**Sliding barn door TV stand**

**Who needs it and why**
- Families with a large television and a few players and consoles, who want a farmhouse look and doors that don't swing into the room.
- It's a flat-pack floor cabinet with a plinth and two X-braced barn doors that roll along an exposed rail.

**What it has to do**
- Carry a 65-inch set, 1450 mm wide and up to 34 kg, wherever its feet stand.
- Carry 13.7 kg on each shelf. Neither top nor shelves may sag more than 3 mm.
- Take a player 430 mm wide and 290 mm deep. Some spaces must change height without tools.
- Pass plugs up to 30 mm across out of the back, from every bay.
- Let the doors cover either the middle or both sides.

**Doors**
- Roll with 10 N or less at the handle.
- Can't be lifted off by a child.
- Stay on under a 100 N push or tug on the handle.

**Size and place**
- At most 1650 mm wide and 450 mm deep, with the top 600 to 800 mm above the floor.
- At most 45 kg.
- Stands against the wall over a skirting board 15 mm thick and 70 mm high.
- Dry living rooms; floors get mopped.
- Ties to the wall, and then withstands a 200 N pull on the top's front edge.

**Delivery**
- Ships flat in one carton, 1650 x 480 mm inside.
- Two adults build it with a screwdriver and hexagon keys.

**Business**
- 20,000 a year.
- A cheap product: cost decides between equal solutions.
- We're an ordinary flat-pack furniture maker with panel, solid-wood, finishing and packing lines, and the trade's usual suppliers of metalwork, plastics, glass, castings, extrusions and fittings.

**Design reasoning**

**What bends and what gets pulled**

Two loads shape the carcass: 34 kg (334 N) on the top, possibly all on one pedestal in the middle, and 13.7 kg (134 N) on each shelf. The doors are light, so their hard case isn't weight but someone leaning on a handle with 100 N. With the handle about halfway between rail and floor track, each end of the door takes about half of that. The wheel above the handle gets nearly all of the upper half, so I design the running gear for 50 N front to back at one wheel.

**Three bays under one top**

The set is 1450 mm wide, so I make the top 1500 x 400 mm, 711 mm above the floor. An open cabinet without dividers is the simplest layout, but the top would span 1450 mm. Even 25 mm board at the full 450 mm depth would sag about 9 mm under the set (MDF at 2500 N/mm²). One central divider cures most of that, but leaves no middle bay for the doors to cover. Two dividers give bays of 350, 720 and 350 mm.

A door 390 mm wide covers a side bay. Two doors side by side make 780 mm and cover the middle. They never have to pass each other, so one rail is enough. A second lane would cost another rail and at least 23 mm of depth, for an 18 mm door and its 5 mm clearance.

The centre shelf bends most. At 720 x 325 x 15 mm it would sag 2.8 mm as a plain beam with the load spread, but 3.9 mm with all 13.7 kg in one player 430 mm wide, and years under full load would add creep. In 12 mm board the spread load alone would sag it 5.6 mm, and making it 50 mm deeper only brings that to 4.8. So this shelf is 25 mm board, which sags 3.9 x (15/25)³ = 0.8 mm and leaves more room for creep. It adds 1.7 kg, and another board thickness to buy. The extra 10 mm lie above the cams, so its joints are the same as the others.

In 18 mm board the rest of the carcass, about 29 kg of wood, would gain some 6 kg and the stand would pass 45 kg. So every other carcass board is 15 mm, which the cams' 12 mm deep bores need anyway.

Even with the set on one pedestal, the top sees at most 334 x 720 / 4 / 15,000 = 4.0 MPa, so particleboard would be strong enough. I take melamine-faced MDF because I rout grooves and an arch whose edges stay bare, and its core leaves them closed. Edges that are seen or touched get 1 mm PVC band, and the blanks are cut 1 mm short for each.

A header, 82 mm high, runs from side to side under the front of the top. It carries the rail and stiffens the top. It lies in notches in the dividers with 0.5 mm below it, so if it sags it lands on them. At the rear, the top comes down on the edge of the back panel after 1 mm.

**A rail that stands off**

The doors could stand on rollers in the floor board and leave the rail as decoration. But the rail has to be bought anyway, and rollers would run in the crumbs. So the doors hang from it.

The rail is flat steel, 25 x 3 mm, with four bolts 408 mm apart. Door weight hardly matters: each wheel carries 14 N. The sideways 50 N does. At mid-span it gives 50 x 408 / 4 = 5.1 Nm on a section of 37.5 mm³, or 136 MPa, taking the span as a simple beam. A 2 mm bar would see about 306 MPa, beyond mild steel's 235. Flat bar is cut, drilled in a jig and powder coated.

Each wheel is grooved acetal, 37 mm across, and straddles the rail's upper edge. It turns on a steel sleeve inside a hooked strap. The hook's rear leg, nut and bolt end must pass behind the rail, so aluminium tube spacers hold the rail 26 mm off the header; the bolt ends 4 mm short of it. The spacers stand in 4 mm seats, so they stay put while the rail is bolted on.

With friction of 0.2 on the 12 mm sleeve and a 31 mm tread, a 2.8 kg door needs about 0.2 x 27.5 x 6 / 15.5 = 2 N.

To keep a door on, its top edge runs 1 mm under the rail, or about 2 mm once the play in bolts and wheels is taken up. The wheel's groove is 3 mm deep, so the door meets the rail before the wheel climbs out. That also fixes the order of fitting: the door goes in first, and the hangers are bolted to it afterwards. Below, two plastic fins on each door run 3.5 mm deep in a channel that is flush with the floor board. They guide and carry no weight.

**Doors without paint**

An X routed into an 18 mm board would cut through the melamine and need painting. I glue foil-wrapped strips, 50 x 6 mm, onto a 12 mm faced slab: one section, straight saw cuts, no spray line. The holes go right through, so one slab serves both hands when turned over. Flanged M6 inserts are screwed in from behind, so the bolts pull on their flanges. Stick-on bumpers end the travel at the sides and between the doors.

**Joints, back and base**

Confirmat-type screws would show on the sides, so the visible joints use 15 mm cams with dowels. The uprights' feet are screwed from below, where nobody looks, because screws are cheaper. Side shelves rest on pins at three heights.

A one-piece back would be over 600 mm high and miss the 480 mm carton, so it comes as two equal halves of 306.5 mm. A PVC H-strip joins them in each side bay, and three screws with washers clamp both to the centre shelf. Each half has a 35 mm cable hole per bay, above and below the shelf.

Top, sides and bottom close in the 9 mm behind the back. With no way out, a cable would hold the stand off the wall by its own thickness, and a wall strap by 1.5 mm. So notches 78 mm long and 9 mm deep are routed in the rear edges: two in the top, at the dividers, for the straps and the set's cables, and one in each side, level with the lower cable holes. They reach the back's face and open its groove there; the rest of the groove still holds the back. They cost some routing, but the top's rear edge, which stands against the wall, needs no band.

The rear plinth is set in 20 mm for the skirting board. Two feet stand under the dividers, and six glides keep the bare edges 3 mm off a wet floor.

Boards are routed and bored; hangers come from a progressive die, wheels, guides and glides from moulds, and handles from die casting, all of which 20,000 stands a year should pay for. Cams, dowels, pins, screws, inserts, bumpers and wall straps are bought.

**Building it**

The factory bands the boards, trims the doors and assembles the wheels. The buyer joins dividers and centre shelf, then sides and header with its rail, and stands both on the bottom. The plinth frame and feet follow. The back halves slide down their grooves before the top closes them in. Then come top, shelves, doors on 7 mm of packing, and hangers, which bolt on from the front.

**Against the brief**

- Size: met, 1500 x 400 x 711 mm, within 1650 x 450 and 600 to 800 mm. The handles stand 30 mm out, level with the top's front edge.
- Mass: met, 41.6 kg of the 45 allowed.
- Skirting: met, with 20 mm of depth up to 78 mm high for a board of 15 x 70 mm.
- Carton: met; the largest piece is 1500 x 400 mm, for 1650 x 480 mm inside.
- Players, plugs, adjustable spaces: met, with a 720 x 325 mm shelf for a 430 x 290 mm player, 35 mm holes for 30 mm plugs in every bay and three pin heights.
- Against the wall: met, as the notches let out the cables and the wall straps. The H-strips stand 1.1 mm out from the back, which leaves 9 - 1.1 = 7.9 mm for cables laid side by side, clear of the screws' heads.
- Mopped floors: to be tested; the bare lower edges stand only 3 mm up, and must be sealed if they swell.
- Shelf sag: met by calculation when new, with 0.3 mm at the side shelves and 0.8 mm at the centre one, even with all 13.7 kg in one player. The centre shelf's own weight adds 0.2 mm, and creep could triple that 1.0 mm to about 3 mm. So the limit isn't shown to hold for years until the support from the back's three screws is worked out.
- Top sag: I estimate 1 to 1.5 mm; to be tested. Creep could make that 3 to 4.5 mm, over the limit, so the header or top must be made stiffer, to a size still to be worked out.
- Door coverage: met. Each door rolls 329 mm to the middle.
- Rolling force: about 2 N by estimate; to be tested.
- Lift-off: met at about 2 mm against 3. At the worst tolerances the lift is about 2.9 mm, too close to rely on, so the instructions must have the buyer check the gap and raise the door in the hangers' slots.
- 100 N on a handle: to be tested. The rail can flex up to 6 mm, so a hard push can bring an axle bolt's end, 4 mm away, against the header. The rail needs a fifth bolt: at 306 mm pitch it would flex 6 x (306/408)³ = 2.5 mm.
- Wall tie: missed by calculation. The straps run straight up the wall, so tipping lifts the back and slackens them. They hold again only at about 7.5°, when the top has come 711 x sin 7.5° = 93 mm forward. Before release, a steel angle behind the set must replace each strap, screwed to the top and to the wall. Each angle would hold about (200 x 711 - 408 x 171) / 711 / 2 = 51 N; to be tested. The model still has the straps.
- Tools: met, with a screwdriver and two keys.
- Cost: not costed; parts, tools and assembly have still to be priced.

Two weak spots remain. Unstrapped and empty, the stand tips at about 408 N x 171 / 711 = 98 N, as the doors bring its weight forward, so the wall tie isn't optional. And the handle screws' heads clear the dividers by only 2.8 mm, where the door itself has 5, so they must be sunk into the slabs, on shorter screws.

design.py (build123d, millimetres) builds the pieces and their assembly, and ends with product, the parts list, where each made piece names the folder of its shop programs. Its other words: bodies: what moves as one, the first standing still; joins: how the copies of a body hold; joints: a tree, each at 0 in the pose drawn; stops: copies that meet at the end of a range; couples: gears, screws, belts and cables; order: each copy with the way it comes from, and how far; show: about six seconds of the product at work; carries: the load of its use; yearly: how many are made in a year; spec: the ratings, loads, sizes and flows of such a product. Part 1 of 2:

FILE: design.py
"""Flat-pack TV stand with two barn doors that roll on an exposed rail."""
import math

from build123d import *


X, Y, Z = Vector(1, 0, 0), Vector(0, 1, 0), Vector(0, 0, 1)
HANDS = (-1, 1)  # left and right, or front and rear
ON_FLOOR = (Align.CENTER, Align.CENTER, Align.MIN)
HANGING = (Align.CENTER, Align.CENTER, Align.MAX)

# Carcass
BOARD = 15  # every board is MDF that is bought with melamine faces
BAND_T = 1  # PVC band on the edges that are seen or touched; the boards' sizes include it
TOP_W, WIDTH, UPRIGHT_H = 1500, 1480, 603
TOP_D, DEPTH = 400, 390
BAY = 720  # clear width of the middle bay
HEADER_H = 82
PLINTH_H, PLINTH_SETBACK = 75, 3
ARCH_W, ARCH_H, ARCH_RUN = 870, 25, 55
SKIRTING = 20  # the rear plinth is set in to clear a skirting board
END_INSET = 12  # keeps the end plinths' cam bolts three diameters from the boards' ends
FOOT_L, FOOT_Y = 100, 25  # centre feet under the dividers
GLIDE_D, GLIDE_H, GLIDE_X = 14, 3, 655
GLIDE_SINK = 0.6  # keeps each glide's screw clear of the floor
BACK_T, BACK_H, BACK_SETBACK = 3, 306.5, 12  # the back is in two halves
SEAM_H, SEAM_SLOT, SEAM_WALL = 15, 3.2, 1  # an H-strip joins the halves in each side bay
SEAM_X, SCALLOP_R, SCALLOP_DEPTH = (-180, 0, 180), 12, 2  # screws in the seam clamp both halves to the centre shelf
GROOVE_W, GROOVE_DEPTH, BACK_PLAY = 3.6, 6, 0.5
CABLE_D, CABLE_X = 35, (-550, 0, 550)
NOTCH_PLAY, RELIEF_D = 0.5, 12  # room round the header in the dividers, and the notch's corner relief
CABLE_NOTCH_L, CABLE_NOTCH_DEPTH = 60, BACK_SETBACK - BACK_T  # in the rear edges of the top and sides, as deep as the back's face
SHELF_D, SIDE_SHELF_D, SHELF_PLAY = 325, 310, 2
CENTRE_SHELF_T = 25  # against sag; what it has over the other boards lies above its cams
PIN_SEAT_L, PIN_SEAT_W, PIN_SEAT_DEPTH = 10, 5.5, 3  # seats under a side shelf, so that it can't slide off its pins
WALL_STRAP_PITCH, WALL_STRAP_W, WALL_STRAP_T = 120, 20, 1.5  # against tipping: each is swung up and screwed to the wall

# Doors
DOOR_W, DOOR_H, TRIM_W, TRIM_R = 390, 520, 50, 1
SLAB_T, TRIM_T = 12, 6
DOOR_SETBACK = 20
BUMPER_D, BUMPER_H, BUMPER_PITCH = 10, 3, 400  # two clear buffers on each upright edge of a door
DOOR_TOP_GAP = 1  # 2 once the bolts' play is taken up: less than the wheel's groove is deep, so the door can't jump the rail
DOOR_CLEAR = 5  # from the door's back to the dividers
TRACK_L, TRACK_W, TRACK_H, TRACK_WALL, TRACK_GLUE = 1400, 7, 8, 1, 0.2  # white channel, flush in the bottom
GUIDE_X, GUIDE_L, GUIDE_W, GUIDE_T, GUIDE_PITCH = 100, 62, 12, 3, 48  # two guides under each door
FIN_L, FIN_T, FIN_H = 32, 3.2, 7.5  # runs 3.5 deep in the track and 3.5 clear of its floor
HANDLE_L, COLLAR_D = 130, 13
HANDLE_PITCH = 96  # the standard 96 mm centres, M4 from behind
ROSE_L, ROSE_W, ROSE_H, ROSE_CROWN, ROSE_EDGE = 24, 19, 4.5, 40, 1.5
# Sections of the handle's bow: along, out from the door, lean, width, thickness
BOW = [(48, 2, 0, 10.5, 9.5), (48, 9, 5, 8.5, 8), (46, 16, 30, 8, 7), (40, 21.5, 60, 8, 6), (29, 25, 79, 10, 6), (15, 26.5, 86, 12, 6), (0, 27, 90, 12.5, 6)]

# Running gear
RAIL_L, RAIL_H, RAIL_DROP, RAIL_PITCH = 1446, 25, 50, 408
STRAP_W, STRAP_L, BEND_R = 25, 167, 7
RAIL_T, STRAP_T = 3, 3
HOOK_H = 30  # above the axle
HOOK_GAP = 17  # between the hook's legs
STRAP_HOLES = (73, 117)  # below the axle
DOOR_LIFT = 1.5  # the holes are slotted upward under the bolts' heads, to set a door's height
WHEEL_D, TREAD_D = 37, 31
WHEEL_W, TREAD_W, MOUTH_W = 13, 4, 6  # the wheel, and its groove at floor and rim
HUB_D, HUB_L, WHEEL_BORE, WEB_T, POCKET_D, WHEEL_FILLET = 17, 15.8, 12.4, 3, (26, 29), 0.7
SLEEVE_D, SLEEVE_WALL, SLEEVE_L = 12, 1.8, 16.5  # slips into the coated hook, whose legs the nut then draws onto it
SPACER_D, SPACER_WALL, SPACER_L = 15, 4, 30  # the wheels' flanges pass 2 above it
SPACER_SEAT, SPACER_PLAY = 4, 0.2  # each spacer stands in a counterbore of the header
M4_CLEAR, M5_CLEAR, M6_CLEAR, M8_CLEAR = 4.5, 5.5, 6.6, 8.5
M4_CORE, M4_THREAD_L, M4_CORE_L = 3.3, 8.5, 11

# Knock-down fittings
CAM_D, CAM_DEPTH, CAM_EDGE = 15, 12, 24  # the standard bore for a 15 mm cam and a 24 mm bolt
CAM_H, CAM_PLAY, CAM_LOCK = 11.5, 0.3, 85  # the cam's height, its play in the bore, and the degrees that lock it
BOLT_BORE, BOLT_PILOT, BOLT_DEPTH = 8, 5, 12
DOWEL_D, DOWEL_L, DOWEL_IN_FACE, DOWEL_AIR = 6, 30, 9, 1
PIN_D, PIN_DEPTH, PIN_STEP, PIN_EDGE, PIN_ROWS = 5, 9.5, 64, 37, 256  # system 32 shelf pin holes, from the dividers' front edge
NUT_BORE = 9  # for the M6 inserts, which the factory screws in from behind, so that the bolts pull on their flanges
CARCASS_SCREW, BACK_SCREW, SMALL_SCREW = (4, 40), (4, 30), (3, 20)
WASHER_D, WASHER_BORE, WASHER_T = 16, 4.3, 1.2  # M4 penny washer
CAM_Y, DOWEL_Y = (-68, 115), (-100, 147)
HEADER_CAM_X, HEADER_CAM_DROP = (-300, 300), 25
PLINTH_CAM_X, PLINTH_DOWEL_X, CORNER_CAM_DROP = (-620, -210, 210, 620), (-588, 588), 22
GRID = 32  # from a cam to its dowel
BACK_SCREW_Z = (-80, 80)

# Places that follow from the sizes
REAR = TOP_D / 2
FRONT = REAR - DEPTH
UNDERSIDE = GLIDE_H + PLINTH_H
DECK = UNDERSIDE + BOARD
CEILING = DECK + UPRIGHT_H
MID_Z = DECK + UPRIGHT_H / 2
INSIDE = WIDTH / 2 - BOARD
SIDE_X, DIVIDER_X = INSIDE + BOARD / 2, (BAY + BOARD) / 2
BACK_Y = REAR - BACK_SETBACK
GROOVE_Y = BACK_Y + BACK_T / 2
BACK_W = 2 * (INSIDE + GROOVE_DEPTH - BACK_PLAY)
BACK_Z = [DECK - GROOVE_DEPTH + BACK_H / 2 + k * (BACK_H + SEAM_WALL) for k in range(2)]
SEAM_Z = sum(BACK_Z) / 2
SIDE_BAY = SIDE_X - DIVIDER_X - BOARD
SIDE_SHELF_W, SEAM_L = SIDE_BAY - 2 * SHELF_PLAY, SIDE_BAY - BACK_PLAY
DOOR_X, DOOR_Y = INSIDE - BUMPER_H - DOOR_W / 2, FRONT + DOOR_SETBACK
DOOR_T, SLAB_W = TRIM_T + SLAB_T, DOOR_W - 2 * BAND_T
DIVIDER_FRONT = DOOR_Y + DOOR_T + DOOR_CLEAR
DIVIDER_D, NOTCH_H = BACK_Y - DIVIDER_FRONT, HEADER_H + NOTCH_PLAY
RAIL_Y, RAIL_Z = DOOR_Y + HOOK_GAP / 2, CEILING - RAIL_DROP - RAIL_H / 2
RAIL_X = [RAIL_PITCH * (k - 1.5) for k in range(4)]
HEADER_FRONT = RAIL_Y + RAIL_T / 2 + SPACER_L - SPACER_SEAT
HEADER_Y = HEADER_FRONT + BOARD / 2
AXLE_Z = RAIL_Z + (RAIL_H + TREAD_D) / 2
DOOR_Z = RAIL_Z - RAIL_H / 2 - DOOR_TOP_GAP - DOOR_H / 2
STILE_X, DOOR_RAIL_Y = (SLAB_W - TRIM_W) / 2, (DOOR_H - TRIM_W) / 2
DOOR_BOLT_Y = [AXLE_Z - drop - DOOR_Z for drop in STRAP_HOLES]
FIELD_W, FIELD_H = SLAB_W - 2 * TRIM_W, DOOR_H - 2 * TRIM_W
BRACE_LEAN = math.degrees(math.atan2(FIELD_W, FIELD_H) - math.asin(TRIM_W / math.hypot(FIELD_W, FIELD_H)))
BRACE_END = FIELD_H / 2 / math.cos(math.radians(BRACE_LEAN))
BRACE_CROSSING = TRIM_W / 2 / math.sin(math.radians(2 * BRACE_LEAN))
TRACK_Y = DOOR_Y + TRIM_T + SLAB_T / 2
TRAVEL = 2 * (DOOR_X - BUMPER_H) - DOOR_W
PLINTH_Y = {-1: FRONT + PLINTH_SETBACK + BOARD / 2, 1: REAR - SKIRTING - BOARD / 2}
PLINTH_Z = GLIDE_H + PLINTH_H / 2
END_X, END_Y = SIDE_X - END_INSET, sum(PLINTH_Y.values()) / 2
PIN_Y, PIN_Z = [DIVIDER_FRONT + PIN_EDGE + k * PIN_ROWS for k in range(2)], MID_Z - (BOARD + PIN_D) / 2

# The middle of each board
TOP_AT = Vector(0, 0, CEILING + BOARD / 2)
BOTTOM_AT = Vector(0, REAR - DEPTH / 2, DECK - BOARD / 2)
HEADER_AT = Vector(0, HEADER_Y, CEILING - HEADER_H / 2)
SHELF_AT = Vector(0, BACK_Y - SHELF_D / 2, MID_Z + (CENTRE_SHELF_T - BOARD) / 2)
SIDE_AT = {s: Vector(s * SIDE_X, BOTTOM_AT.Y, MID_Z) for s in HANDS}
DIVIDER_AT = {s: Vector(s * DIVIDER_X, (DIVIDER_FRONT + BACK_Y) / 2, MID_Z) for s in HANDS}
SIDE_SHELF_AT = {s: Vector(s * (SIDE_X + DIVIDER_X) / 2, BACK_Y - SHELF_PLAY - SIDE_SHELF_D / 2, MID_Z - PIN_SEAT_DEPTH) for s in HANDS}
PLINTH_AT = {e: Vector(0, PLINTH_Y[e], PLINTH_Z) for e in HANDS}
END_AT = {s: Vector(s * END_X, END_Y, PLINTH_Z) for s in HANDS}
FOOT_AT = {s: Vector(s * DIVIDER_X, FOOT_Y, PLINTH_Z) for s in HANDS}
DOOR_AT = {s: Vector(s * DOOR_X, DOOR_Y + DOOR_T / 2, DOOR_Z) for s in HANDS}


def edge(board, middle, size, way):
    """The place of a band on the edge that faces this way, of a board that measures size across."""
    return board, middle + way * (size - BAND_T) / 2, way


# Edge bands: length, width, the way each runs, and the edges that it covers
SIDES = list(zip(HANDS, ("Left", "Right"), (1, 2)))
BANDS = {
    "Top long band": (TOP_W, BOARD, X, [edge("Top-1", TOP_AT, TOP_D, -Y)]),
    "Top end band": (TOP_D - BAND_T, BOARD, Y, [edge("Top-1", TOP_AT + BAND_T / 2 * Y, TOP_W, s * X) for s in HANDS]),
    "Bottom front band": (WIDTH, BOARD, X, [edge("Bottom-1", BOTTOM_AT, DEPTH, -Y)]),
    "Bottom end band": (DEPTH - BAND_T, BOARD, Y, [edge("Bottom-1", BOTTOM_AT + BAND_T / 2 * Y, WIDTH, s * X) for s in HANDS]),
    "Side band": (UPRIGHT_H, BOARD, Z, [edge(f"{hand} side-1", SIDE_AT[s], DEPTH, -Y) for s, hand, _ in SIDES]),
    "Divider band": (UPRIGHT_H - NOTCH_H, BOARD, Z, [edge(f"{hand} divider-1", DIVIDER_AT[s] - NOTCH_H / 2 * Z, DIVIDER_D, -Y) for s, hand, _ in SIDES]),
    "Header band": (2 * INSIDE, BOARD, X, [edge("Header-1", HEADER_AT, HEADER_H, -Z)]),
    "Centre shelf band": (BAY, CENTRE_SHELF_T, X, [edge("Centre shelf-1", SHELF_AT, SHELF_D, -Y)]),
    "Side shelf band": (SIDE_SHELF_W, BOARD, X, [edge(f"Side shelf-{n}", SIDE_SHELF_AT[s], SIDE_SHELF_D, -Y) for s, _, n in SIDES]),
    "Plinth band": (PLINTH_H, BOARD, Z, [edge(f"{end} plinth-1", PLINTH_AT[e], WIDTH, s * X) for e, end in zip(HANDS, ("Front", "Rear")) for s in HANDS]),
    "Door top band": (SLAB_W, SLAB_T, X, [edge(f"Door slab-{n}", DOOR_AT[s] + TRIM_T / 2 * Y, DOOR_H, Z) for s, _, n in SIDES]),
    "Door edge band": (DOOR_H, DOOR_T, Z, [edge(f"Door slab-{n}", DOOR_AT[s], DOOR_W, e * X) for s, _, n in SIDES for e in HANDS]),
}


def joint(into, face, cams, dowels=()):
    """Fittings where one board's edge meets another's face: each plane's z runs into the edge, its x to the cam's side."""
    return [("cam", Plane(p, face, into)) for p in cams] + [("dowel", Plane(p, face, into)) for p in dowels]


def row(x, ys, z):
    return [Vector(x, y, z) for y in ys]


def corner(s, e):
    at = Vector(s * END_X, PLINTH_Y[e] - e * BOARD / 2, UNDERSIDE - CORNER_CAM_DROP)
    return joint(-e * Y, -s * X, [at], [at - GRID * Z])


def header_end(s):
    at = Vector(s * INSIDE, HEADER_Y, CEILING - HEADER_CAM_DROP)
    return joint(-s * X, Y, [at], [at - GRID * Z])


# Joints between the boards
SIDE_TOP = {s: joint(-Z, -s * X, row(s * SIDE_X, CAM_Y, CEILING), row(s * SIDE_X, DOWEL_Y, CEILING)) for s in HANDS}
SIDE_FOOT = {s: joint(Z, X, [], row(s * SIDE_X, DOWEL_Y, DECK)) for s in HANDS}
DIVIDER_TOP = {s: joint(-Z, s * X, row(s * DIVIDER_X, CAM_Y, CEILING), row(s * DIVIDER_X, DOWEL_Y, CEILING)) for s in HANDS}
DIVIDER_FOOT = {s: joint(Z, X, [], row(s * DIVIDER_X, DOWEL_Y, DECK)) for s in HANDS}
SHELF_END = {s: joint(-s * X, -Z, row(s * BAY / 2, CAM_Y, MID_Z), row(s * BAY / 2, DOWEL_Y, MID_Z)) for s in HANDS}
HEADER_END = {s: header_end(s) for s in HANDS}
HEADER_TOP = joint(-Z, Y, [(x, HEADER_Y, CEILING) for x in HEADER_CAM_X])
PLINTH_TOP = {e: joint(-Z, -e * Y, *[[(x, PLINTH_Y[e], UNDERSIDE) for x in xs] for xs in (PLINTH_CAM_X, PLINTH_DOWEL_X)]) for e in HANDS}
CORNERS = {e: corner(-1, e) + corner(1, e) for e in HANDS}
END_TOP = {s: joint(-Z, -s * X, [(s * END_X, END_Y, UNDERSIDE)]) for s in HANDS}
FOOT_TOP = {s: joint(-Z, -s * X, [(s * DIVIDER_X, FOOT_Y, UNDERSIDE)], row(s * DIVIDER_X, (FOOT_Y - GRID, FOOT_Y + GRID), UNDERSIDE)) for s in HANDS}


def both(handed):
    return handed[-1] + handed[1]


UNDER_TOP = both(SIDE_TOP) + both(DIVIDER_TOP) + HEADER_TOP
ON_BOTTOM = both(SIDE_FOOT) + both(DIVIDER_FOOT)
UNDER_BOTTOM = both(PLINTH_TOP) + both(END_TOP) + both(FOOT_TOP)
IN_FACE_OF = {"Top-1": UNDER_TOP, "Bottom-1": ON_BOTTOM + UNDER_BOTTOM, "Left divider-1": SHELF_END[-1], "Right divider-1": SHELF_END[1],
              "Left side-1": HEADER_END[-1], "Right side-1": HEADER_END[1], "Front plinth-1": CORNERS[-1], "Rear plinth-1": CORNERS[1]}
CAMS, DOWELS = ([p for fittings in IN_FACE_OF.values() for kind, p in fittings if kind == wanted] for wanted in ("cam", "dowel"))
CARCASS_SCREWS = [p for s in HANDS for x in (SIDE_X, DIVIDER_X) for p in row(s * x, CAM_Y, UNDERSIDE)]
GUIDE_SCREW_X = [s * GUIDE_X + e * GUIDE_PITCH / 2 for s in HANDS for e in HANDS]
PLINTH_GLIDES = {e: [Vector(s * GLIDE_X, PLINTH_Y[e], GLIDE_SINK) for s in HANDS] for e in HANDS}
FOOT_GLIDE = {s: [Vector(s * DIVIDER_X, FOOT_Y, GLIDE_SINK)] for s in HANDS}
GLIDE_SCREWS = both(PLINTH_GLIDES) + both(FOOT_GLIDE)
DIVIDER_SCREWS = {s: [Vector(s * DIVIDER_X, BACK_Y + BACK_T, z + dz) for z in BACK_Z for dz in BACK_SCREW_Z] for s in HANDS}
SEAM_SCREWS = [Vector(x, BACK_Y + BACK_T, SEAM_Z) for x in SEAM_X]


def bore(points, into, d, depth, origin=Vector()):
    """Holes at these points of the cabinet, in the piece that stands at origin."""
    with Locations(*[Plane(Vector(p) - origin, z_dir=-into) for p in points]):
        Hole(d / 2, depth)


def bore_face(fittings, origin):
    """Blind holes in a board's face, for cam bolts and dowels."""
    for kind, p in fittings:
        d, depth = (BOLT_PILOT, BOLT_DEPTH) if kind == "cam" else (DOWEL_D, DOWEL_IN_FACE + DOWEL_AIR)
        bore([p.origin], -p.z_dir, d, depth, origin)


def bore_edge(fittings, origin):
    """Holes in a board's edge, and the cam's bore in its face."""
    for kind, p in fittings:
        if kind == "cam":
            bore([p.from_local_coords((BOARD / 2, 0, CAM_EDGE))], -p.x_dir, CAM_D, CAM_DEPTH, origin)
            bore([p.origin], p.z_dir, BOLT_BORE, CAM_EDGE - CAM_D / 4, origin)
        else:
            bore([p.origin], p.z_dir, DOWEL_D, DOWEL_L - DOWEL_IN_FACE + DOWEL_AIR, origin)


def pilot(heads, into, screw, origin=Vector()):
    """Pilot holes for wood screws whose heads lie at these points."""
    bore(heads, into, round(0.7 * screw[0], 1), screw[1], origin)


def countersink(heads, into, screw, origin=Vector(), sunk=0):
    with Locations(*[Plane(Vector(p) - origin, z_dir=-into) for p in heads]):
        CounterSinkHole((screw[0] + 0.5) / 2, screw[0] + sunk, BOARD, 90)


def groove(at, length, width, depth, origin):
    """Stopped groove along the top or the bottom; its round ends lie beyond the length."""
    with BuildSketch(Plane(Vector(at) - origin)) as slot:
        SlotCenterToCenter(length, width)
    extrude(slot.sketch, amount=depth, both=True, mode=Mode.SUBTRACT)


def pin_holes(x, into, origin):
    bore([p for k in (-1, 0, 1) for p in row(x, PIN_Y, PIN_Z + k * PIN_STEP)], into, PIN_D, PIN_DEPTH, origin)


def make_top():
    with BuildPart() as top:
        with Locations((0, BAND_T / 2)):
            Box(TOP_W - 2 * BAND_T, TOP_D - BAND_T, BOARD)
        for s in HANDS:  # notches for the wall straps and cables
            groove((s * DIVIDER_X, REAR, CEILING), CABLE_NOTCH_L, 2 * CABLE_NOTCH_DEPTH, 2 * BOARD, TOP_AT)
        groove((0, GROOVE_Y, CEILING), BACK_W + 2 * BACK_PLAY, GROOVE_W, GROOVE_DEPTH, TOP_AT)
        bore_face(UNDER_TOP, TOP_AT)
    return top.part


def make_bottom():
    with BuildPart() as bottom:
        with Locations((0, BAND_T / 2)):
            Box(WIDTH - 2 * BAND_T, DEPTH - BAND_T, BOARD)
        groove((0, GROOVE_Y, DECK), BACK_W + 2 * BACK_PLAY, GROOVE_W, GROOVE_DEPTH, BOTTOM_AT)
        groove((0, TRACK_Y, DECK), TRACK_L, TRACK_W + 2 * TRACK_GLUE, TRACK_H + TRACK_GLUE, BOTTOM_AT)
        bore_face(ON_BOTTOM + UNDER_BOTTOM, BOTTOM_AT)
        countersink(CARCASS_SCREWS, Z, CARCASS_SCREW, BOTTOM_AT)
    return bottom.part


def make_side(s):
    at = SIDE_AT[s]
    with BuildPart() as side:
        with Locations((0, BAND_T / 2)):
            Box(BOARD, DEPTH - BAND_T, UPRIGHT_H)
        with Locations((-s * BOARD / 2, GROOVE_Y - at.Y)):
            Box(2 * GROOVE_DEPTH, GROOVE_W, UPRIGHT_H, mode=Mode.SUBTRACT)
        with BuildSketch(Plane.YZ):
            with Locations((REAR - at.Y, BACK_Z[0] - at.Z)):  # notch for cables
                SlotCenterToCenter(CABLE_NOTCH_L, 2 * CABLE_NOTCH_DEPTH, rotation=90)
        extrude(amount=BOARD, both=True, mode=Mode.SUBTRACT)
        bore_edge(SIDE_TOP[s] + SIDE_FOOT[s], at)
        bore_face(HEADER_END[s], at)
        pilot(row(at.X, CAM_Y, UNDERSIDE), Z, CARCASS_SCREW, at)
        pin_holes(s * INSIDE, s * X, at)
    return side.part

def make_divider(s):
    at = DIVIDER_AT[s]
    with BuildPart() as divider:
        with BuildSketch(Plane.YZ):
            with Locations((BAND_T / 2, 0)):
                Rectangle(DIVIDER_D - BAND_T, UPRIGHT_H)
            with Locations((HEADER_FRONT + BOARD + NOTCH_PLAY - at.Y, UPRIGHT_H / 2 - NOTCH_H)):  # notch for the header
                Rectangle(HEADER_H, NOTCH_H, align=(Align.MAX, Align.MIN), mode=Mode.SUBTRACT)
                Circle(RELIEF_D / 2, mode=Mode.SUBTRACT)
        extrude(amount=BOARD / 2, both=True)
        bore_edge(DIVIDER_TOP[s] + DIVIDER_FOOT[s], at)
        bore_face(SHELF_END[s], at)
        pilot(row(at.X, CAM_Y, UNDERSIDE), Z, CARCASS_SCREW, at)
        pilot(DIVIDER_SCREWS[s], -Y, BACK_SCREW, at)
        pin_holes(at.X + s * BOARD / 2, -s * X, at)
    return divider.part


def make_header():
    with BuildPart() as header:
        with Locations((0, 0, BAND_T / 2)):
            Box(2 * INSIDE, BOARD, HEADER_H - BAND_T)
        bore_edge(both(HEADER_END) + HEADER_TOP, HEADER_AT)
        for d, depth in ((NUT_BORE, BOARD), (SPACER_D + SPACER_PLAY, SPACER_SEAT)):
            bore([(x, HEADER_FRONT, RAIL_Z) for x in RAIL_X], Y, d, depth, HEADER_AT)
    return header.part


def make_centre_shelf():
    with BuildPart() as shelf:
        with Locations((0, BAND_T / 2)):
            Box(BAY, SHELF_D - BAND_T, CENTRE_SHELF_T)
        bore_edge(both(SHELF_END), SHELF_AT)
        pilot(SEAM_SCREWS, -Y, BACK_SCREW, SHELF_AT)
    return shelf.part


def make_side_shelf():
    with BuildPart() as shelf:
        with Locations((0, BAND_T / 2)):
            Box(SIDE_SHELF_W, SIDE_SHELF_D - BAND_T, BOARD)
        with BuildSketch(Plane.XY.offset(-BOARD / 2)):
            with Locations(*[(s * SIDE_SHELF_W / 2, y - SIDE_SHELF_AT[1].Y) for s in HANDS for y in PIN_Y]):
                SlotOverall(2 * PIN_SEAT_L, PIN_SEAT_W)
        extrude(amount=PIN_SEAT_DEPTH, mode=Mode.SUBTRACT)
    return shelf.part

def make_plinth(e):
    """The front board (-1) with its arch, or the plain rear one (1)."""
    with BuildPart() as plinth:
        with BuildSketch(Plane.XZ):
            Rectangle(WIDTH - 2 * BAND_T, PLINTH_H)
            if e < 0:
                with BuildLine():
                    soffit = Line(*[(s * (ARCH_W / 2 - ARCH_RUN), ARCH_H - PLINTH_H / 2) for s in HANDS])
                    toes = Line(*[(s * ARCH_W / 2, -PLINTH_H / 2) for s in HANDS])
                    TangentArc(soffit @ 0, toes @ 0, tangent=-X)
                    TangentArc(soffit @ 1, toes @ 1, tangent=X)
                make_face(mode=Mode.SUBTRACT)
        extrude(amount=BOARD / 2, both=True)
        bore_edge(PLINTH_TOP[e], PLINTH_AT[e])
        bore_face(CORNERS[e], PLINTH_AT[e])
        pilot(PLINTH_GLIDES[e], Z, SMALL_SCREW, PLINTH_AT[e])
    return plinth.part


def make_end_plinth():
    with BuildPart() as end:
        Box(BOARD, PLINTH_Y[1] - PLINTH_Y[-1] - BOARD, PLINTH_H)
        bore_edge(END_TOP[-1] + corner(-1, -1) + corner(-1, 1), END_AT[-1])
    return end.part


def make_centre_foot():
    with BuildPart() as foot:
        Box(BOARD, FOOT_L, PLINTH_H)
        bore_edge(FOOT_TOP[-1], FOOT_AT[-1])
        pilot(FOOT_GLIDE[-1], Z, SMALL_SCREW, FOOT_AT[-1])
    return foot.part


def make_back():
    with BuildPart() as back:
        with BuildSketch():
            Rectangle(BACK_W, BACK_H)
            with Locations(*[(x, 0) for x in CABLE_X]):
                Circle(CABLE_D / 2, mode=Mode.SUBTRACT)
            with Locations(*[(s * DIVIDER_X, y) for s in HANDS for y in BACK_SCREW_Z]):
                Circle(M4_CLEAR / 2, mode=Mode.SUBTRACT)
            with Locations(*[(x, BACK_H / 2 + SCALLOP_R - SCALLOP_DEPTH) for x in SEAM_X]):  # room for the seam's screws
                Circle(SCALLOP_R, mode=Mode.SUBTRACT)
        extrude(amount=BACK_T)
    return back.part


def make_seam_strip():
    with BuildPart() as strip:
        with BuildSketch(Plane.YZ):
            Rectangle(SEAM_SLOT + 2 * SEAM_WALL, SEAM_H)
            with GridLocations(0, SEAM_H + SEAM_WALL, 1, 2):
                Rectangle(SEAM_SLOT, SEAM_H, mode=Mode.SUBTRACT)
        extrude(amount=SEAM_L / 2, both=True)
    return strip.part


def make_band(name):
    length, width, *_ = BANDS[name]
    with BuildPart() as band:
        Box(length, width, BAND_T)
    return band.part


def make_door_slab():
    with BuildPart() as slab:
        with BuildSketch():
            with Locations((0, -BAND_T / 2)):
                Rectangle(SLAB_W, DOOR_H - BAND_T)
            with Locations(*[(s * STILE_X, y) for s in HANDS for y in DOOR_BOLT_Y]):
                Circle(NUT_BORE / 2, mode=Mode.SUBTRACT)
            with Locations(*[(STILE_X, e * HANDLE_PITCH / 2) for e in HANDS]):
                Circle(M4_CLEAR / 2, mode=Mode.SUBTRACT)
        extrude(amount=SLAB_T / 2, both=True)
        pilot([(x, -DOOR_H / 2 - GUIDE_T, 0) for x in GUIDE_SCREW_X], Y, SMALL_SCREW)
    return slab.part


# Door trim, from foil-wrapped strip with a bare back, along x: each end's place and mitre, and the holes as (x, y, diameter)
STILE_HOLES = [(DOOR_BOLT_Y[1], 0, NUT_BORE)]
TRIMS = {
    "top rail": ((-SLAB_W / 2, 0), (SLAB_W / 2, 0), [(s * STILE_X, DOOR_BOLT_Y[0] - DOOR_RAIL_Y, NUT_BORE) for s in HANDS]),
    "bottom rail": ((-SLAB_W / 2, 0), (SLAB_W / 2, 0), []),
    "outer stile": ((-FIELD_H / 2, 0), (FIELD_H / 2, 0), STILE_HOLES),
    "handle stile": ((-FIELD_H / 2, 0), (FIELD_H / 2, 0), STILE_HOLES + [(e * HANDLE_PITCH / 2, 0, M4_CLEAR) for e in HANDS]),
    "long brace": ((-BRACE_END, BRACE_LEAN), (BRACE_END, BRACE_LEAN), []),
    "short brace": ((BRACE_CROSSING, 90 - 2 * BRACE_LEAN), (BRACE_END, -BRACE_LEAN), []),
}


def make_trim(kind):
    start, end, holes = TRIMS[kind]
    with BuildPart() as trim:
        with BuildSketch(Plane.YZ):
            RectangleRounded(TRIM_W, TRIM_T, TRIM_R)
        extrude(amount=DOOR_H, both=True)
        for (x, mitre), keep in ((start, Keep.TOP), (end, Keep.BOTTOM)):
            split(bisect_by=Plane(x * X, z_dir=X.rotate(Axis.Z, -mitre)), keep=keep)
        for x, y, d in holes:
            bore([(x, y, 0)], -Z, d, TRIM_T)
    return trim.part


def make_rail():
    with BuildPart() as rail:
        with BuildSketch():
            Rectangle(RAIL_L, RAIL_H)
            with Locations(*[(x, 0) for x in RAIL_X]):
                Circle(M6_CLEAR / 2, mode=Mode.SUBTRACT)
        extrude(amount=RAIL_T / 2, both=True)
    return rail.part


def make_hanger():
    """The axle is the z axis; the strap lies on the door at z = 0 and hooks back over the wheel."""
    tail = STRAP_L - HOOK_H - STRAP_W / 2
    with BuildPart() as hanger:
        with BuildSketch(Plane.YZ):
            with Locations((0, -HOOK_GAP / 2)):
                RectangleRounded(2 * HOOK_H, HOOK_GAP + 2 * STRAP_T, BEND_R + STRAP_T)
                RectangleRounded(2 * (HOOK_H - STRAP_T), HOOK_GAP, BEND_R, mode=Mode.SUBTRACT)
            split(bisect_by=Plane.YZ)
        extrude(amount=STRAP_W / 2, both=True)
        with BuildSketch():
            with Locations((0, -tail / 2)):
                SlotCenterToCenter(tail, STRAP_W, rotation=90)
        with BuildSketch(Plane.XY.offset(-HOOK_GAP - STRAP_T)):
            Circle(STRAP_W / 2)
        extrude(amount=STRAP_T)
        Hole(M8_CLEAR / 2)
        with BuildSketch():
            with Locations(*[(0, DOOR_LIFT / 2 - drop) for drop in STRAP_HOLES]):
                SlotCenterToCenter(DOOR_LIFT, M6_CLEAR, rotation=90)
        extrude(amount=STRAP_T, mode=Mode.SUBTRACT)
    return hanger.part


def make_wheel():
    hub, rim, tread, bore_r = HUB_D / 2, WHEEL_D / 2, TREAD_D / 2, WHEEL_BORE / 2
    with BuildPart() as wheel:
        with BuildSketch(Plane.XZ) as section:
            Polygon((bore_r, 0), (tread, 0), (tread, TREAD_W / 2), (rim, MOUTH_W / 2), (rim, WHEEL_W / 2), (POCKET_D[1] / 2, WHEEL_W / 2),
                    (POCKET_D[0] / 2, WEB_T / 2), (hub + 0.3, WEB_T / 2), (hub, HUB_L / 2), (bore_r, HUB_L / 2), align=None)
            fillet(section.vertices().filter_by_position(Axis.Y, WEB_T / 4, TREAD_W / 2), WHEEL_FILLET)
            mirror(about=Plane.XZ)
        revolve(axis=Axis.Z)
    return wheel.part


def make_axle_sleeve():
    with BuildPart() as sleeve:
        Cylinder(SLEEVE_D / 2, SLEEVE_L)
        Hole(SLEEVE_D / 2 - SLEEVE_WALL)
    return sleeve.part


def make_rail_spacer():
    with BuildPart() as spacer:
        Cylinder(SPACER_D / 2, SPACER_L, align=ON_FLOOR)
        Hole(SPACER_D / 2 - SPACER_WALL)
    return spacer.part


def make_track():
    with BuildPart() as track:
        Box(TRACK_L, TRACK_W, TRACK_H, align=ON_FLOOR)
        with Locations((0, 0, TRACK_WALL)):
            Box(TRACK_L, TRACK_W - 2 * TRACK_WALL, TRACK_H, align=ON_FLOOR, mode=Mode.SUBTRACT)
    return track.part


def handle_casting():
    """A bow that swells in the middle, on two domed roses with a collar at each post; it lies along y and stands on z = 0."""
    rows = BOW + [(-y, z, 180 - lean, *size) for y, z, lean, *size in BOW[-2::-1]]
    with BuildPart() as rose:
        with BuildSketch():
            SlotOverall(ROSE_L, ROSE_W, rotation=90)
        extrude(amount=ROSE_H + 1)
        with Locations((0, 0, ROSE_H - ROSE_CROWN)):
            Sphere(ROSE_CROWN, rotation=(0, 90, 0), mode=Mode.INTERSECT)
        fillet(rose.faces().filter_by(GeomType.SPHERE).edges(), ROSE_EDGE)
    with BuildPart() as casting:
        with GridLocations(0, HANDLE_L - ROSE_L, 1, 2):
            add(rose.part)
        for y, z, lean, wide, thick in rows:
            with BuildSketch(Plane((0, y, z), X, Z.rotate(Axis.X, lean))):
                Ellipse(wide / 2, thick / 2)
        loft()
        with GridLocations(0, HANDLE_PITCH, 1, 2):
            Sphere(COLLAR_D / 2, arc_size1=-30, align=ON_FLOOR)
    return casting.part


def make_handle():
    posts = [(0, e * HANDLE_PITCH / 2, 0) for e in HANDS]
    with BuildPart() as handle:
        add(handle_casting())
        bore(posts, Z, M4_CORE, M4_CORE_L)
        bore(posts, Z, 4, M4_THREAD_L)
    return handle.part


def make_door_guide():
    """A plate for the door's lower edge, with a fin that runs in the track."""
    with BuildPart() as guide:
        with BuildSketch():
            SlotOverall(GUIDE_L, GUIDE_W)
        extrude(amount=GUIDE_T, taper=1)
        with BuildSketch(Plane.XY.offset(GUIDE_T)):
            SlotOverall(FIN_L, FIN_T)
        extrude(amount=FIN_H, taper=1)
        countersink([(e * GUIDE_PITCH / 2, 0, GUIDE_T) for e in HANDS], -Z, SMALL_SCREW)
    return guide.part


def make_floor_glide():
    """A pad that keeps the boards off the floor; they stand on its face at z = 0."""
    with BuildPart() as glide:
        with BuildSketch():
            Circle(GLIDE_D / 2)
        extrude(amount=GLIDE_H, taper=1)
        fillet(glide.edges().sort_by(Axis.Z)[-1], 1)
        countersink([(0, 0, GLIDE_H)], -Z, SMALL_SCREW, sunk=GLIDE_SINK)
    return glide.part


# Bought parts, to their makers' sizes
def turned(*outline):
    with BuildPart() as part:
        with BuildSketch(Plane.XZ):
            Polygon(*outline, align=None)
        revolve(axis=Axis.Z)
    return part.part


def cross_recess(level, length, depth):
    with Locations((0, 0, level)):
        Box(length, 1, 2 * depth, mode=Mode.SUBTRACT)
        Box(1, length, 2 * depth, mode=Mode.SUBTRACT)


def hexagon_socket(level, key, depth):
    with BuildSketch(Plane.XY.offset(level)) as socket:
        RegularPolygon(key / 2, 6, major_radius=False)
    extrude(socket.sketch, amount=-depth, mode=Mode.SUBTRACT)


def make_cam():
    with BuildPart() as cam:
        Cylinder((CAM_D - CAM_PLAY) / 2, CAM_H, align=HANGING)
        with Locations((1.1, 0, -3)):  # the eccentric track that draws the bolt's head in
            Cylinder(5, CAM_H, align=HANGING, mode=Mode.SUBTRACT)
        with BuildSketch(Plane.XZ):  # slot for the bolt's neck
            with Locations((6, -BOARD / 2)):
                Rectangle(6, 4.6)
        revolve(axis=Axis.Z, revolution_arc=200, mode=Mode.SUBTRACT)
        with Locations((CAM_D / 2, 0, 3.7 - BOARD / 2)):  # mouth, open below
            Box(CAM_D, 7.4, CAM_H, align=HANGING, mode=Mode.SUBTRACT)
        cross_recess(0, 7.5, 2.2)
    return cam.part


def make_cam_bolt():
    with BuildPart() as bolt:
        add(turned((0, -11), (2.2, -11), (3.1, -9), (3.1, 0), (3.75, 0), (3.75, 1.5), (3, 1.5), (3, 14.9), (2, 15.9),
                   (2, 19.9), (3.4, 20.4), (3.4, 21.6), (2.6, 22.4), (0, 22.4)))
        cross_recess(22.4, 4, 1.8)
    return bolt.part


def make_dowel():
    with BuildPart() as dowel:
        Cylinder(DOWEL_D / 2, DOWEL_L)
        chamfer(dowel.edges().filter_by(GeomType.CIRCLE), 1)
    return dowel.part


def make_shelf_pin():
    with BuildPart() as pin:
        with Locations((0, 0, -7.5)):
            Cylinder(PIN_D / 2, 16, align=ON_FLOOR)
        chamfer(pin.edges().filter_by(GeomType.CIRCLE), 0.5)
        Cylinder(3.5, 1.5, align=ON_FLOOR)
    return pin.part


def make_insert():
    with BuildPart() as insert:
        add(turned((3, -10.8), (4.25, -10.8), (6, -9.8), (6, 0), (7, 0), (7, 1.2), (3, 1.2)))
        hexagon_socket(1.2, 6.2, 4)
    return insert.part


def make_bumper():
    with BuildPart() as bumper:
        Cone(0.42 * BUMPER_D, BUMPER_D / 2, BUMPER_H, align=HANGING)
    return bumper.part


def make_wall_strap():
    """The cabinet's screw goes through the hole at the origin; the other takes a 5 mm screw that suits the wall."""
    with BuildPart() as strap:
        with BuildSketch():
            with Locations((0, WALL_STRAP_PITCH / 2)):
                SlotCenterToCenter(WALL_STRAP_PITCH, WALL_STRAP_W, rotation=90)
            Circle(M4_CLEAR / 2, mode=Mode.SUBTRACT)
            with Locations((0, WALL_STRAP_PITCH)):
                Circle(M5_CLEAR / 2, mode=Mode.SUBTRACT)
        extrude(amount=WALL_STRAP_T)
    return strap.part


def make_washer():
    with BuildPart() as washer:
        Cylinder(WASHER_D / 2, WASHER_T, align=ON_FLOOR)
        Hole(WASHER_BORE / 2)
    return washer.part


def make_wood_screw(d, length):
    with BuildPart() as screw:
        add(turned((0, -length), (0.15, -length), (d / 2, 1.2 * d - length), (d / 2, -d / 2), (d, 0), (0, 0)))
        cross_recess(0, d, d / 2)
    return screw.part


def make_pan_screw(d, length):
    with BuildPart() as screw:
        add(turned((0, -length), (0.15, -length), (d / 2, 1.2 * d - length), (d / 2, 0), (d, 0), (d, 0.4 * d), (0.65 * d, 0.7 * d), (0, 0.7 * d)))
        cross_recess(0.7 * d, d, d / 2)
    return screw.part


def make_button_screw(d, length):
    head, high, key = {4: (7.6, 2.2, 2.5), 6: (10.5, 3.3, 4)}[d]
    with BuildPart() as screw:
        with BuildSketch(Plane.XZ):
            with BuildLine():
                Polyline((0.6 * key, high), (0, high), (0, -length), (d / 2, -length), (d / 2, 0), (head / 2, 0), (head / 2, 0.15 * high))
                RadiusArc((head / 2, 0.15 * high), (0.6 * key, high), -head / 2)
            make_face()
        revolve(axis=Axis.Z)
        hexagon_socket(high, key, 0.65 * high)
    return screw.part


def m8_hexagon(high):
    with BuildPart() as hexagon:
        with BuildSketch():
            RegularPolygon(6.5, 6, major_radius=False)
        extrude(amount=high)
        add(turned((0, 0), (6.4, 0), (7.8, 1), (7.8, high - 1), (6.4, high), (0, high)), mode=Mode.INTERSECT)
    return hexagon.part


def make_axle_bolt():
    with BuildPart() as bolt:
        add(m8_hexagon(5.3))
        Cylinder(4, 35, align=HANGING)
    return bolt.part


def make_axle_nut():
    with BuildPart() as nut:
        add(m8_hexagon(6.8))
        with Locations((0, 0, 6.8)):  # the collar that holds the nylon ring
            Cone(6.1, 5.2, 2.4, align=ON_FLOOR)
        Hole(4)
    return nut.part


def facing(at, way):
    """Places a part with its z axis along way."""
    return Plane(at, Y if way.X else X, way).location


def on_door(s, depth):
    """A plane of the door at this depth, x toward the handle; the right door's boards are the left's turned over."""
    return Plane((s * DOOR_X, DOOR_Y + depth, DOOR_Z), -s * X, s * Y).location

def cam_seat(p):
    return Plane(p.from_local_coords((BOARD / 2, 0, CAM_EDGE)), -p.z_dir, p.x_dir).location * Rot(0, 0, -CAM_LOCK)


def bands(name):
    _, _, along, edges = BANDS[name]
    return [Plane(at, along, way).location * make_band(name) for _, at, way in edges]


AXLES = [Vector(s * DOOR_X + e * STILE_X, DOOR_Y, AXLE_Z) for s in HANDS for e in HANDS]
DOOR_BOLTS = [p - drop * Z for p in AXLES for drop in STRAP_HOLES]
HANDLES = [Vector(s * (DOOR_X - STILE_X), DOOR_Y, DOOR_Z) for s in HANDS]
DOOR_FEET = [Vector(s * DOOR_X, TRACK_Y, DOOR_Z - DOOR_H / 2) for s in HANDS]
BUMPERS = [(DOOR_AT[s] + e * DOOR_W / 2 * X + k * BUMPER_PITCH / 2 * Z, e * X) for s in HANDS for e in HANDS for k in HANDS]
WALL_STRAPS = [DIVIDER_SCREWS[s][-1] for s in HANDS]  # under the highest screw in each divider
BACK_WASHERS = [p + WALL_STRAP_T * Y for p in WALL_STRAPS] + SEAM_SCREWS
BACK_SCREWS = [p + WASHER_T * Y for p in BACK_WASHERS] + [p for s in HANDS for p in DIVIDER_SCREWS[s][:-1]]
PINS = [(p, way) for s in HANDS for x, way in ((INSIDE, -s * X), (DIVIDER_X + BOARD / 2, s * X)) for p in row(s * x, PIN_Y, PIN_Z)]

if __name__ == "__main__":
    trims = [on_door(s, TRIM_T / 2) for s in HANDS]
    cam, cam_bolt, dowel, insert = make_cam(), make_cam_bolt(), make_dowel(), make_insert()
    assembly = Compound(children=[
        Pos(TOP_AT) * make_top(),  # Top-1
        Pos(BOTTOM_AT) * make_bottom(),  # Bottom-1
        Pos(SIDE_AT[-1]) * make_side(-1),  # Left side-1
        Pos(SIDE_AT[1]) * make_side(1),  # Right side-1
        Pos(DIVIDER_AT[-1]) * make_divider(-1),  # Left divider-1
        Pos(DIVIDER_AT[1]) * make_divider(1),  # Right divider-1
        Pos(HEADER_AT) * make_header(),  # Header-1
        Pos(SHELF_AT) * make_centre_shelf(),  # Centre shelf-1
        *[Pos(SIDE_SHELF_AT[s]) * make_side_shelf() for s in HANDS],  # Side shelf
        Pos(PLINTH_AT[-1]) * make_plinth(-1),  # Front plinth-1
        Pos(PLINTH_AT[1]) * make_plinth(1),  # Rear plinth-1
        *[Pos(END_AT[s]) * Rot(0, 0, 90 + 90 * s) * make_end_plinth() for s in HANDS],  # End plinth
        *[Pos(FOOT_AT[s]) * Rot(0, 0, 90 + 90 * s) * make_centre_foot() for s in HANDS],  # Centre foot
        *[facing((0, BACK_Y, z), Y) * Rot(0, 0, turn) * make_back() for z, turn in zip(BACK_Z, (180, 0))],  # Back
        *[Pos(SIDE_SHELF_AT[s].X, GROOVE_Y, SEAM_Z) * make_seam_strip() for s in HANDS],  # Seam strip
        *[on_door(s, TRIM_T + SLAB_T / 2) * make_door_slab() for s in HANDS],  # Door slab
        *[p * Pos(0, DOOR_RAIL_Y) * make_trim("top rail") for p in trims],  # Door top rail

        *[p * Pos(0, -DOOR_RAIL_Y) * make_trim("bottom rail") for p in trims],  # Door bottom rail
        *[p * Pos(-STILE_X, 0) * Rot(0, 0, 90) * make_trim("outer stile") for p in trims],  # Outer stile
        *[p * Pos(STILE_X, 0) * Rot(0, 0, 90) * make_trim("handle stile") for p in trims],  # Handle stile
        *[p * Rot(0, 0, 90 + BRACE_LEAN) * make_trim("long brace") for p in trims],  # Long brace
        *[p * Rot(0, 0, 90 * e - BRACE_LEAN) * make_trim("short brace") for p in trims for e in HANDS],  # Short brace
        *bands("Top long band"),  # Top long band
        *bands("Top end band"),  # Top end band
        *bands("Bottom front band"),  # Bottom front band
        *bands("Bottom end band"),  # Bottom end band
        *bands("Side band"),  # Side band
        *bands("Divider band"),  # Divider band
        *bands("Header band"),  # Header band
        *bands("Centre shelf band"),  # Centre shelf band
        *bands("Side shelf band"),  # Side shelf band
        *bands("Plinth band"),  # Plinth band
        *bands("Door top band"),  # Door top band
        *bands("Door edge band"),  # Door edge band
        facing((0, RAIL_Y, RAIL_Z), -Y) * make_rail(),  # Rail-1
        *[facing(p, -Y) * make_hanger() for p in AXLES],  # Hanger
        *[facing(p + HOOK_GAP / 2 * Y, -Y) * make_wheel() for p in AXLES],  # Wheel
        *[facing(p + HOOK_GAP / 2 * Y, -Y) * make_axle_sleeve() for p in AXLES],  # Axle sleeve
        *[facing(p, -Y) * make_handle() for p in HANDLES],  # Handle
        *[facing(p + s * GUIDE_X * X, -Z) * make_door_guide() for p in DOOR_FEET for s in HANDS],  # Door guide
        Pos(0, TRACK_Y, DECK - TRACK_H) * make_track(),  # Track-1
        *[facing((x, HEADER_FRONT + SPACER_SEAT, RAIL_Z), -Y) * make_rail_spacer() for x in RAIL_X],  # Rail spacer
        *[facing(p - STRAP_T * Y, -Y) * make_axle_bolt() for p in AXLES],  # Axle bolt
        *[facing(p + (HOOK_GAP + STRAP_T) * Y, Y) * make_axle_nut() for p in AXLES],  # Axle nut
        *[facing(p - STRAP_T * Y, -Y) * make_button_screw(6, 20) for p in DOOR_BOLTS],  # Hanger bolt
        *[facing(p + DOOR_T * Y, Y) * insert for p in DOOR_BOLTS],  # Insert
        *[facing((x, HEADER_FRONT + BOARD, RAIL_Z), Y) * insert for x in RAIL_X],  # Insert
        *[facing(p, -way) * make_bumper() for p, way in BUMPERS],  # Bumper
        *[facing((x, RAIL_Y - RAIL_T / 2, RAIL_Z), -Y) * make_button_screw(6, 40) for x in RAIL_X],  # Rail bolt
        *[facing(p + DOOR_T * Y + e * HANDLE_PITCH / 2 * Z, Y) * make_button_screw(4, 25) for p in HANDLES for e in HANDS],  # Handle screw
        *[cam_seat(p) * cam for p in CAMS],  # Cam
        *[p.location * cam_bolt for p in CAMS],  # Cam bolt
        *[p.location * Pos(0, 0, DOWEL_L / 2 - DOWEL_IN_FACE) * dowel for p in DOWELS],  # Dowel
        *[facing(p, -Z) * make_wood_screw(*CARCASS_SCREW) for p in CARCASS_SCREWS],  # Carcass screw
        *[facing(p, Y) * make_wall_strap() for p in WALL_STRAPS],  # Wall strap
        *[facing(p, Y) * make_washer() for p in BACK_WASHERS],  # Back washer
        *[facing(p, Y) * make_pan_screw(*BACK_SCREW) for p in BACK_SCREWS],  # Back screw
        *[facing(p + x * X - GUIDE_T * Z, -Z) * make_wood_screw(*SMALL_SCREW) for p in DOOR_FEET for x in GUIDE_SCREW_X],  # Guide screw
        *[facing(p, way) * make_shelf_pin() for p, way in PINS],  # Shelf pin
        *[facing((p.X, p.Y, GLIDE_H), -Z) * make_floor_glide() for p in GLIDE_SCREWS],  # Floor glide
        *[facing(p, -Z) * make_wood_screw(*SMALL_SCREW) for p in GLIDE_SCREWS],  # Glide screw
    ])


def copies(piece, count, group=0):
    """The names of so many copies, from the start of that group of them."""
    return [f"{piece}-{group * count + k + 1}" for k in range(count)]


def put(names, way, travel=50):
    return {"put": [names] if isinstance(names, str) else names, "from": way, "travel": travel}


def edging(board):
    """A board's edge bands are glued on."""
    return [put(f"{name}-{k + 1}", way) for name, (*_, edges) in BANDS.items() for k, (on, _, way) in enumerate(edges) if on == board]


def built(name, first, *steps):
    return {"group": name, "steps": [{"put": [first]}, *steps]}


def banded(name, board, *steps):
    """A group that starts from a board with its edge bands."""
    return built(name, board, *edging(board), *steps)


def stud(fittings):
    """Cam bolts and dowels go into a board's face."""
    return [put(f"Cam bolt-{CAMS.index(p) + 1}" if kind == "cam" else f"Dowel-{DOWELS.index(p) + 1}", p.z_dir, 20) for kind, p in fittings]


def lock(fittings, *way_in):
    """Each cam is turned onto its bolt's head."""
    return [{"put": [f"Cam-{CAMS.index(p) + 1}"], "turn": {"at": cam_seat(p).position, "axis": p.x_dir, "angle": CAM_LOCK}, "path": [20 * p.x_dir, *way_in]}
            for kind, p in fittings if kind == "cam"]


def frame(name, first, between, last, way):
    """Two boards cammed to the ends of what stands between them."""
    return banded(name, first, *stud(IN_FACE_OF[first]), put(between, way), *lock(IN_FACE_OF[first]),
                  banded(f"{name} end", last, *stud(IN_FACE_OF[last])), put(f"@{name} end", way), *lock(IN_FACE_OF[last]))


def washer_steps(n):
    """A washer, and at the dividers a wall strap, goes onto its screw before this is driven."""
    strap = [put(f"Wall strap-{n}", -Y)] if n <= len(WALL_STRAPS) else []
    return [built(f"fixing {n}", f"Back screw-{n}", put(f"Back washer-{n}", -Y), *strap), put(f"@fixing {n}", Y)]


def shelf_steps(n):
    """A side shelf is carried in over its pins and lowered onto them."""
    return [banded(f"side shelf {n}", f"Side shelf-{n}"), {"put": [f"@side shelf {n}"], "path": [BOARD * Z, -DEPTH * Y]}]


def door_trim(k):
    return [f"{piece}-{k + 1}" for piece in ("Door top rail", "Door bottom rail", "Outer stile", "Handle stile", "Long brace")] + copies("Short brace", 2, k)


def door_steps(k):
    """A door is held at a tilt, its guides are set in the track, and its top is swung in under the rail."""
    return [built(f"door {k + 1}", f"Door slab-{k + 1}", *[put(strip, -Y) for strip in door_trim(k)], *edging(f"Door slab-{k + 1}"),
                  put(copies("Insert", 4, k), Y), put(copies("Bumper", 2, 2 * k), -X), put(copies("Bumper", 2, 2 * k + 1), X),
                  put(copies("Door guide", 2, k), -Z), put(copies("Guide screw", 4, k), -Z), put(f"Handle-{k + 1}", -Y), put(copies("Handle screw", 2, k), Y)),
            {"put": [f"@door {k + 1}"], "turn": {"at": (0, TRACK_Y, DECK), "axis": X, "angle": 5}, "path": [FIN_H * Z, -80 * Y]}]


def hanger_steps(n):
    """A hanger is lifted over the rail's edge and bolted to its door, which stands on packing, with one key from the front."""
    return [built(f"roller {n}", f"Wheel-{n}", put(f"Axle sleeve-{n}", Y), put(f"Hanger-{n}", Z, 180), put(f"Axle bolt-{n}", -Y), put(f"Axle nut-{n}", Y)),
            {"put": [f"@roller {n}"], "path": [3.6 * Z, -80 * Y]}, put(copies("Hanger bolt", 2, n - 1), -Y)]


def door_body(k):
    counts = {"Door slab": 1, "Handle": 1, "Handle screw": 2, "Hanger": 2, "Axle sleeve": 2, "Axle bolt": 2, "Axle nut": 2, "Hanger bolt": 4, "Insert": 4,
              "Door guide": 2, "Guide screw": 4, "Door top band": 1, "Door edge band": 2, "Bumper": 4}
    return door_trim(k) + [name for piece, count in counts.items() for name in copies(piece, count, k)]


def made(name, material, finish):
    return {name: {"folder": name.lower().replace(" ", "_"), "material": material, "finish": finish}}


WHITE, BLACK = "#ecebe4 plastic", "#3c3c3c paint"
WOOD_GRAIN = "walnut"  # the decor that the top's melamine and its bands are bought in
WHITE_BOARDS = ["Bottom", "Left side", "Right side", "Left divider", "Right divider", "Header", "Centre shelf", "Side shelf", "Front plinth",
                "Rear plinth", "End plinth", "Centre foot", "Back", "Door slab", "Door top rail", "Door bottom rail", "Outer stile",
                "Handle stile", "Long brace", "Short brace"]
DOORS = ("left door", "right door")

product = {
    "name": "Sliding barn door TV stand",
    "yearly": 20000,
    "pieces": {
        **made("Top", "MDF", WOOD_GRAIN),
        **{name: made(name, "MDF", WHITE)[name] for name in WHITE_BOARDS},
        **{name: made(name, "PVC", WOOD_GRAIN if name.startswith("Top") else WHITE)[name] for name in BANDS},
        **made("Seam strip", "PVC", WHITE),
        **made("Rail", "mild steel S235", BLACK),
        **made("Hanger", "mild steel S235", BLACK),
        **made("Wheel", "acetal (POM)", "#303030 plastic"),
        **made("Axle sleeve", "mild steel S235", "zinc steel"),
        **made("Rail spacer", "aluminium 6063-T6", BLACK),
        **made("Track", "PVC", WHITE),
        **made("Door guide", "PP", "white plastic"),
        **made("Floor glide", "PP", "black plastic"),
        "Handle": {"folder": "handle", "material": "zinc", "finish": BLACK, "threads": [
            {"male": False, "d": 4, "pitch": 0.7, "from": [0, e * HANDLE_PITCH / 2, 0], "to": [0, e * HANDLE_PITCH / 2, M4_THREAD_L]} for e in HANDS]},
        "Axle bolt": {"bought": "ISO4017 M8x35", "finish": "blackened steel"},
        "Axle nut": {"bought": "ISO7040 M8", "finish": "blackened steel"},
        "Hanger bolt": {"bought": "ISO7380 M6x20", "finish": "blackened steel"},
        "Rail bolt": {"bought": "ISO7380 M6x40", "finish": "blackened steel"},
        "Handle screw": {"bought": "ISO7380 M4x25"},
        "Carcass screw": {"bought": "WOOD 4x40"},
        "Back screw": {"bought": "pan head wood screw 4 x 30, cross recess", "material": "zinc steel", "finish": "zinc steel", "grams": 2.6,
                       "threads": [{"male": True, "d": BACK_SCREW[0], "pitch": -1.8, "from": [0, 0, 0], "to": [0, 0, -BACK_SCREW[1]]}]},
        "Guide screw": {"bought": "WOOD 3x20"},
        "Glide screw": {"bought": "WOOD 3x20"},
        "Back washer": {"bought": "large or penny washer M4, 16 x 1.2, zinc steel", "material": "mild steel", "finish": "zinc steel", "grams": 1.76},
        "Insert": {"bought": "screw-in furniture insert M6 x 12, wood thread 12, flange 14", "material": "zinc alloy", "finish": "zinc", "grams": 2.1,
                   "threads": [{"male": False, "d": 6, "pitch": 1, "from": [0, 0, -10.8], "to": [0, 0, -2.8]},
                               {"male": True, "d": 12, "pitch": -3.5, "from": [0, 0, 0], "to": [0, 0, -10.8]}]},
        "Bumper": {"bought": "FOOT 10x3", "finish": "clear"},
        "Wall strap": {"bought": "furniture anti-tip strap 140 x 20 x 1.5, nylon, 500 N", "material": "PA6", "finish": "white plastic", "grams": 4.6},
        "Cam": {"bought": "cabinet cam fitting 15 x 11.5, board 15, for bolt 24 or 34, zinc", "material": "zinc", "finish": "zinc", "grams": 7},
        "Cam bolt": {"bought": "cam connector bolt 24, wood thread, 5 mm hole, for 15 mm cam", "material": "zinc steel", "finish": "zinc steel", "grams": 6.5,
                     "threads": [{"male": True, "d": 6.2, "pitch": -2.2, "from": [0, 0, 0], "to": [0, 0, -11]}]},
        "Dowel": {"bought": "wood dowel 6 x 30, beech, fluted", "material": "beech", "finish": "beech", "grams": 0.6},
        "Shelf pin": {"bought": "shelf support pin 5 x 16, steel, 15 kg", "material": "mild steel", "finish": "nickel", "grams": 2.7},
    },
    "bodies": {"carcass": ["Bottom-1"], **{door: door_body(k) for k, door in enumerate(DOORS)}, **{f"wheel {n}": [f"Wheel-{n}"] for n in range(1, 5)}},
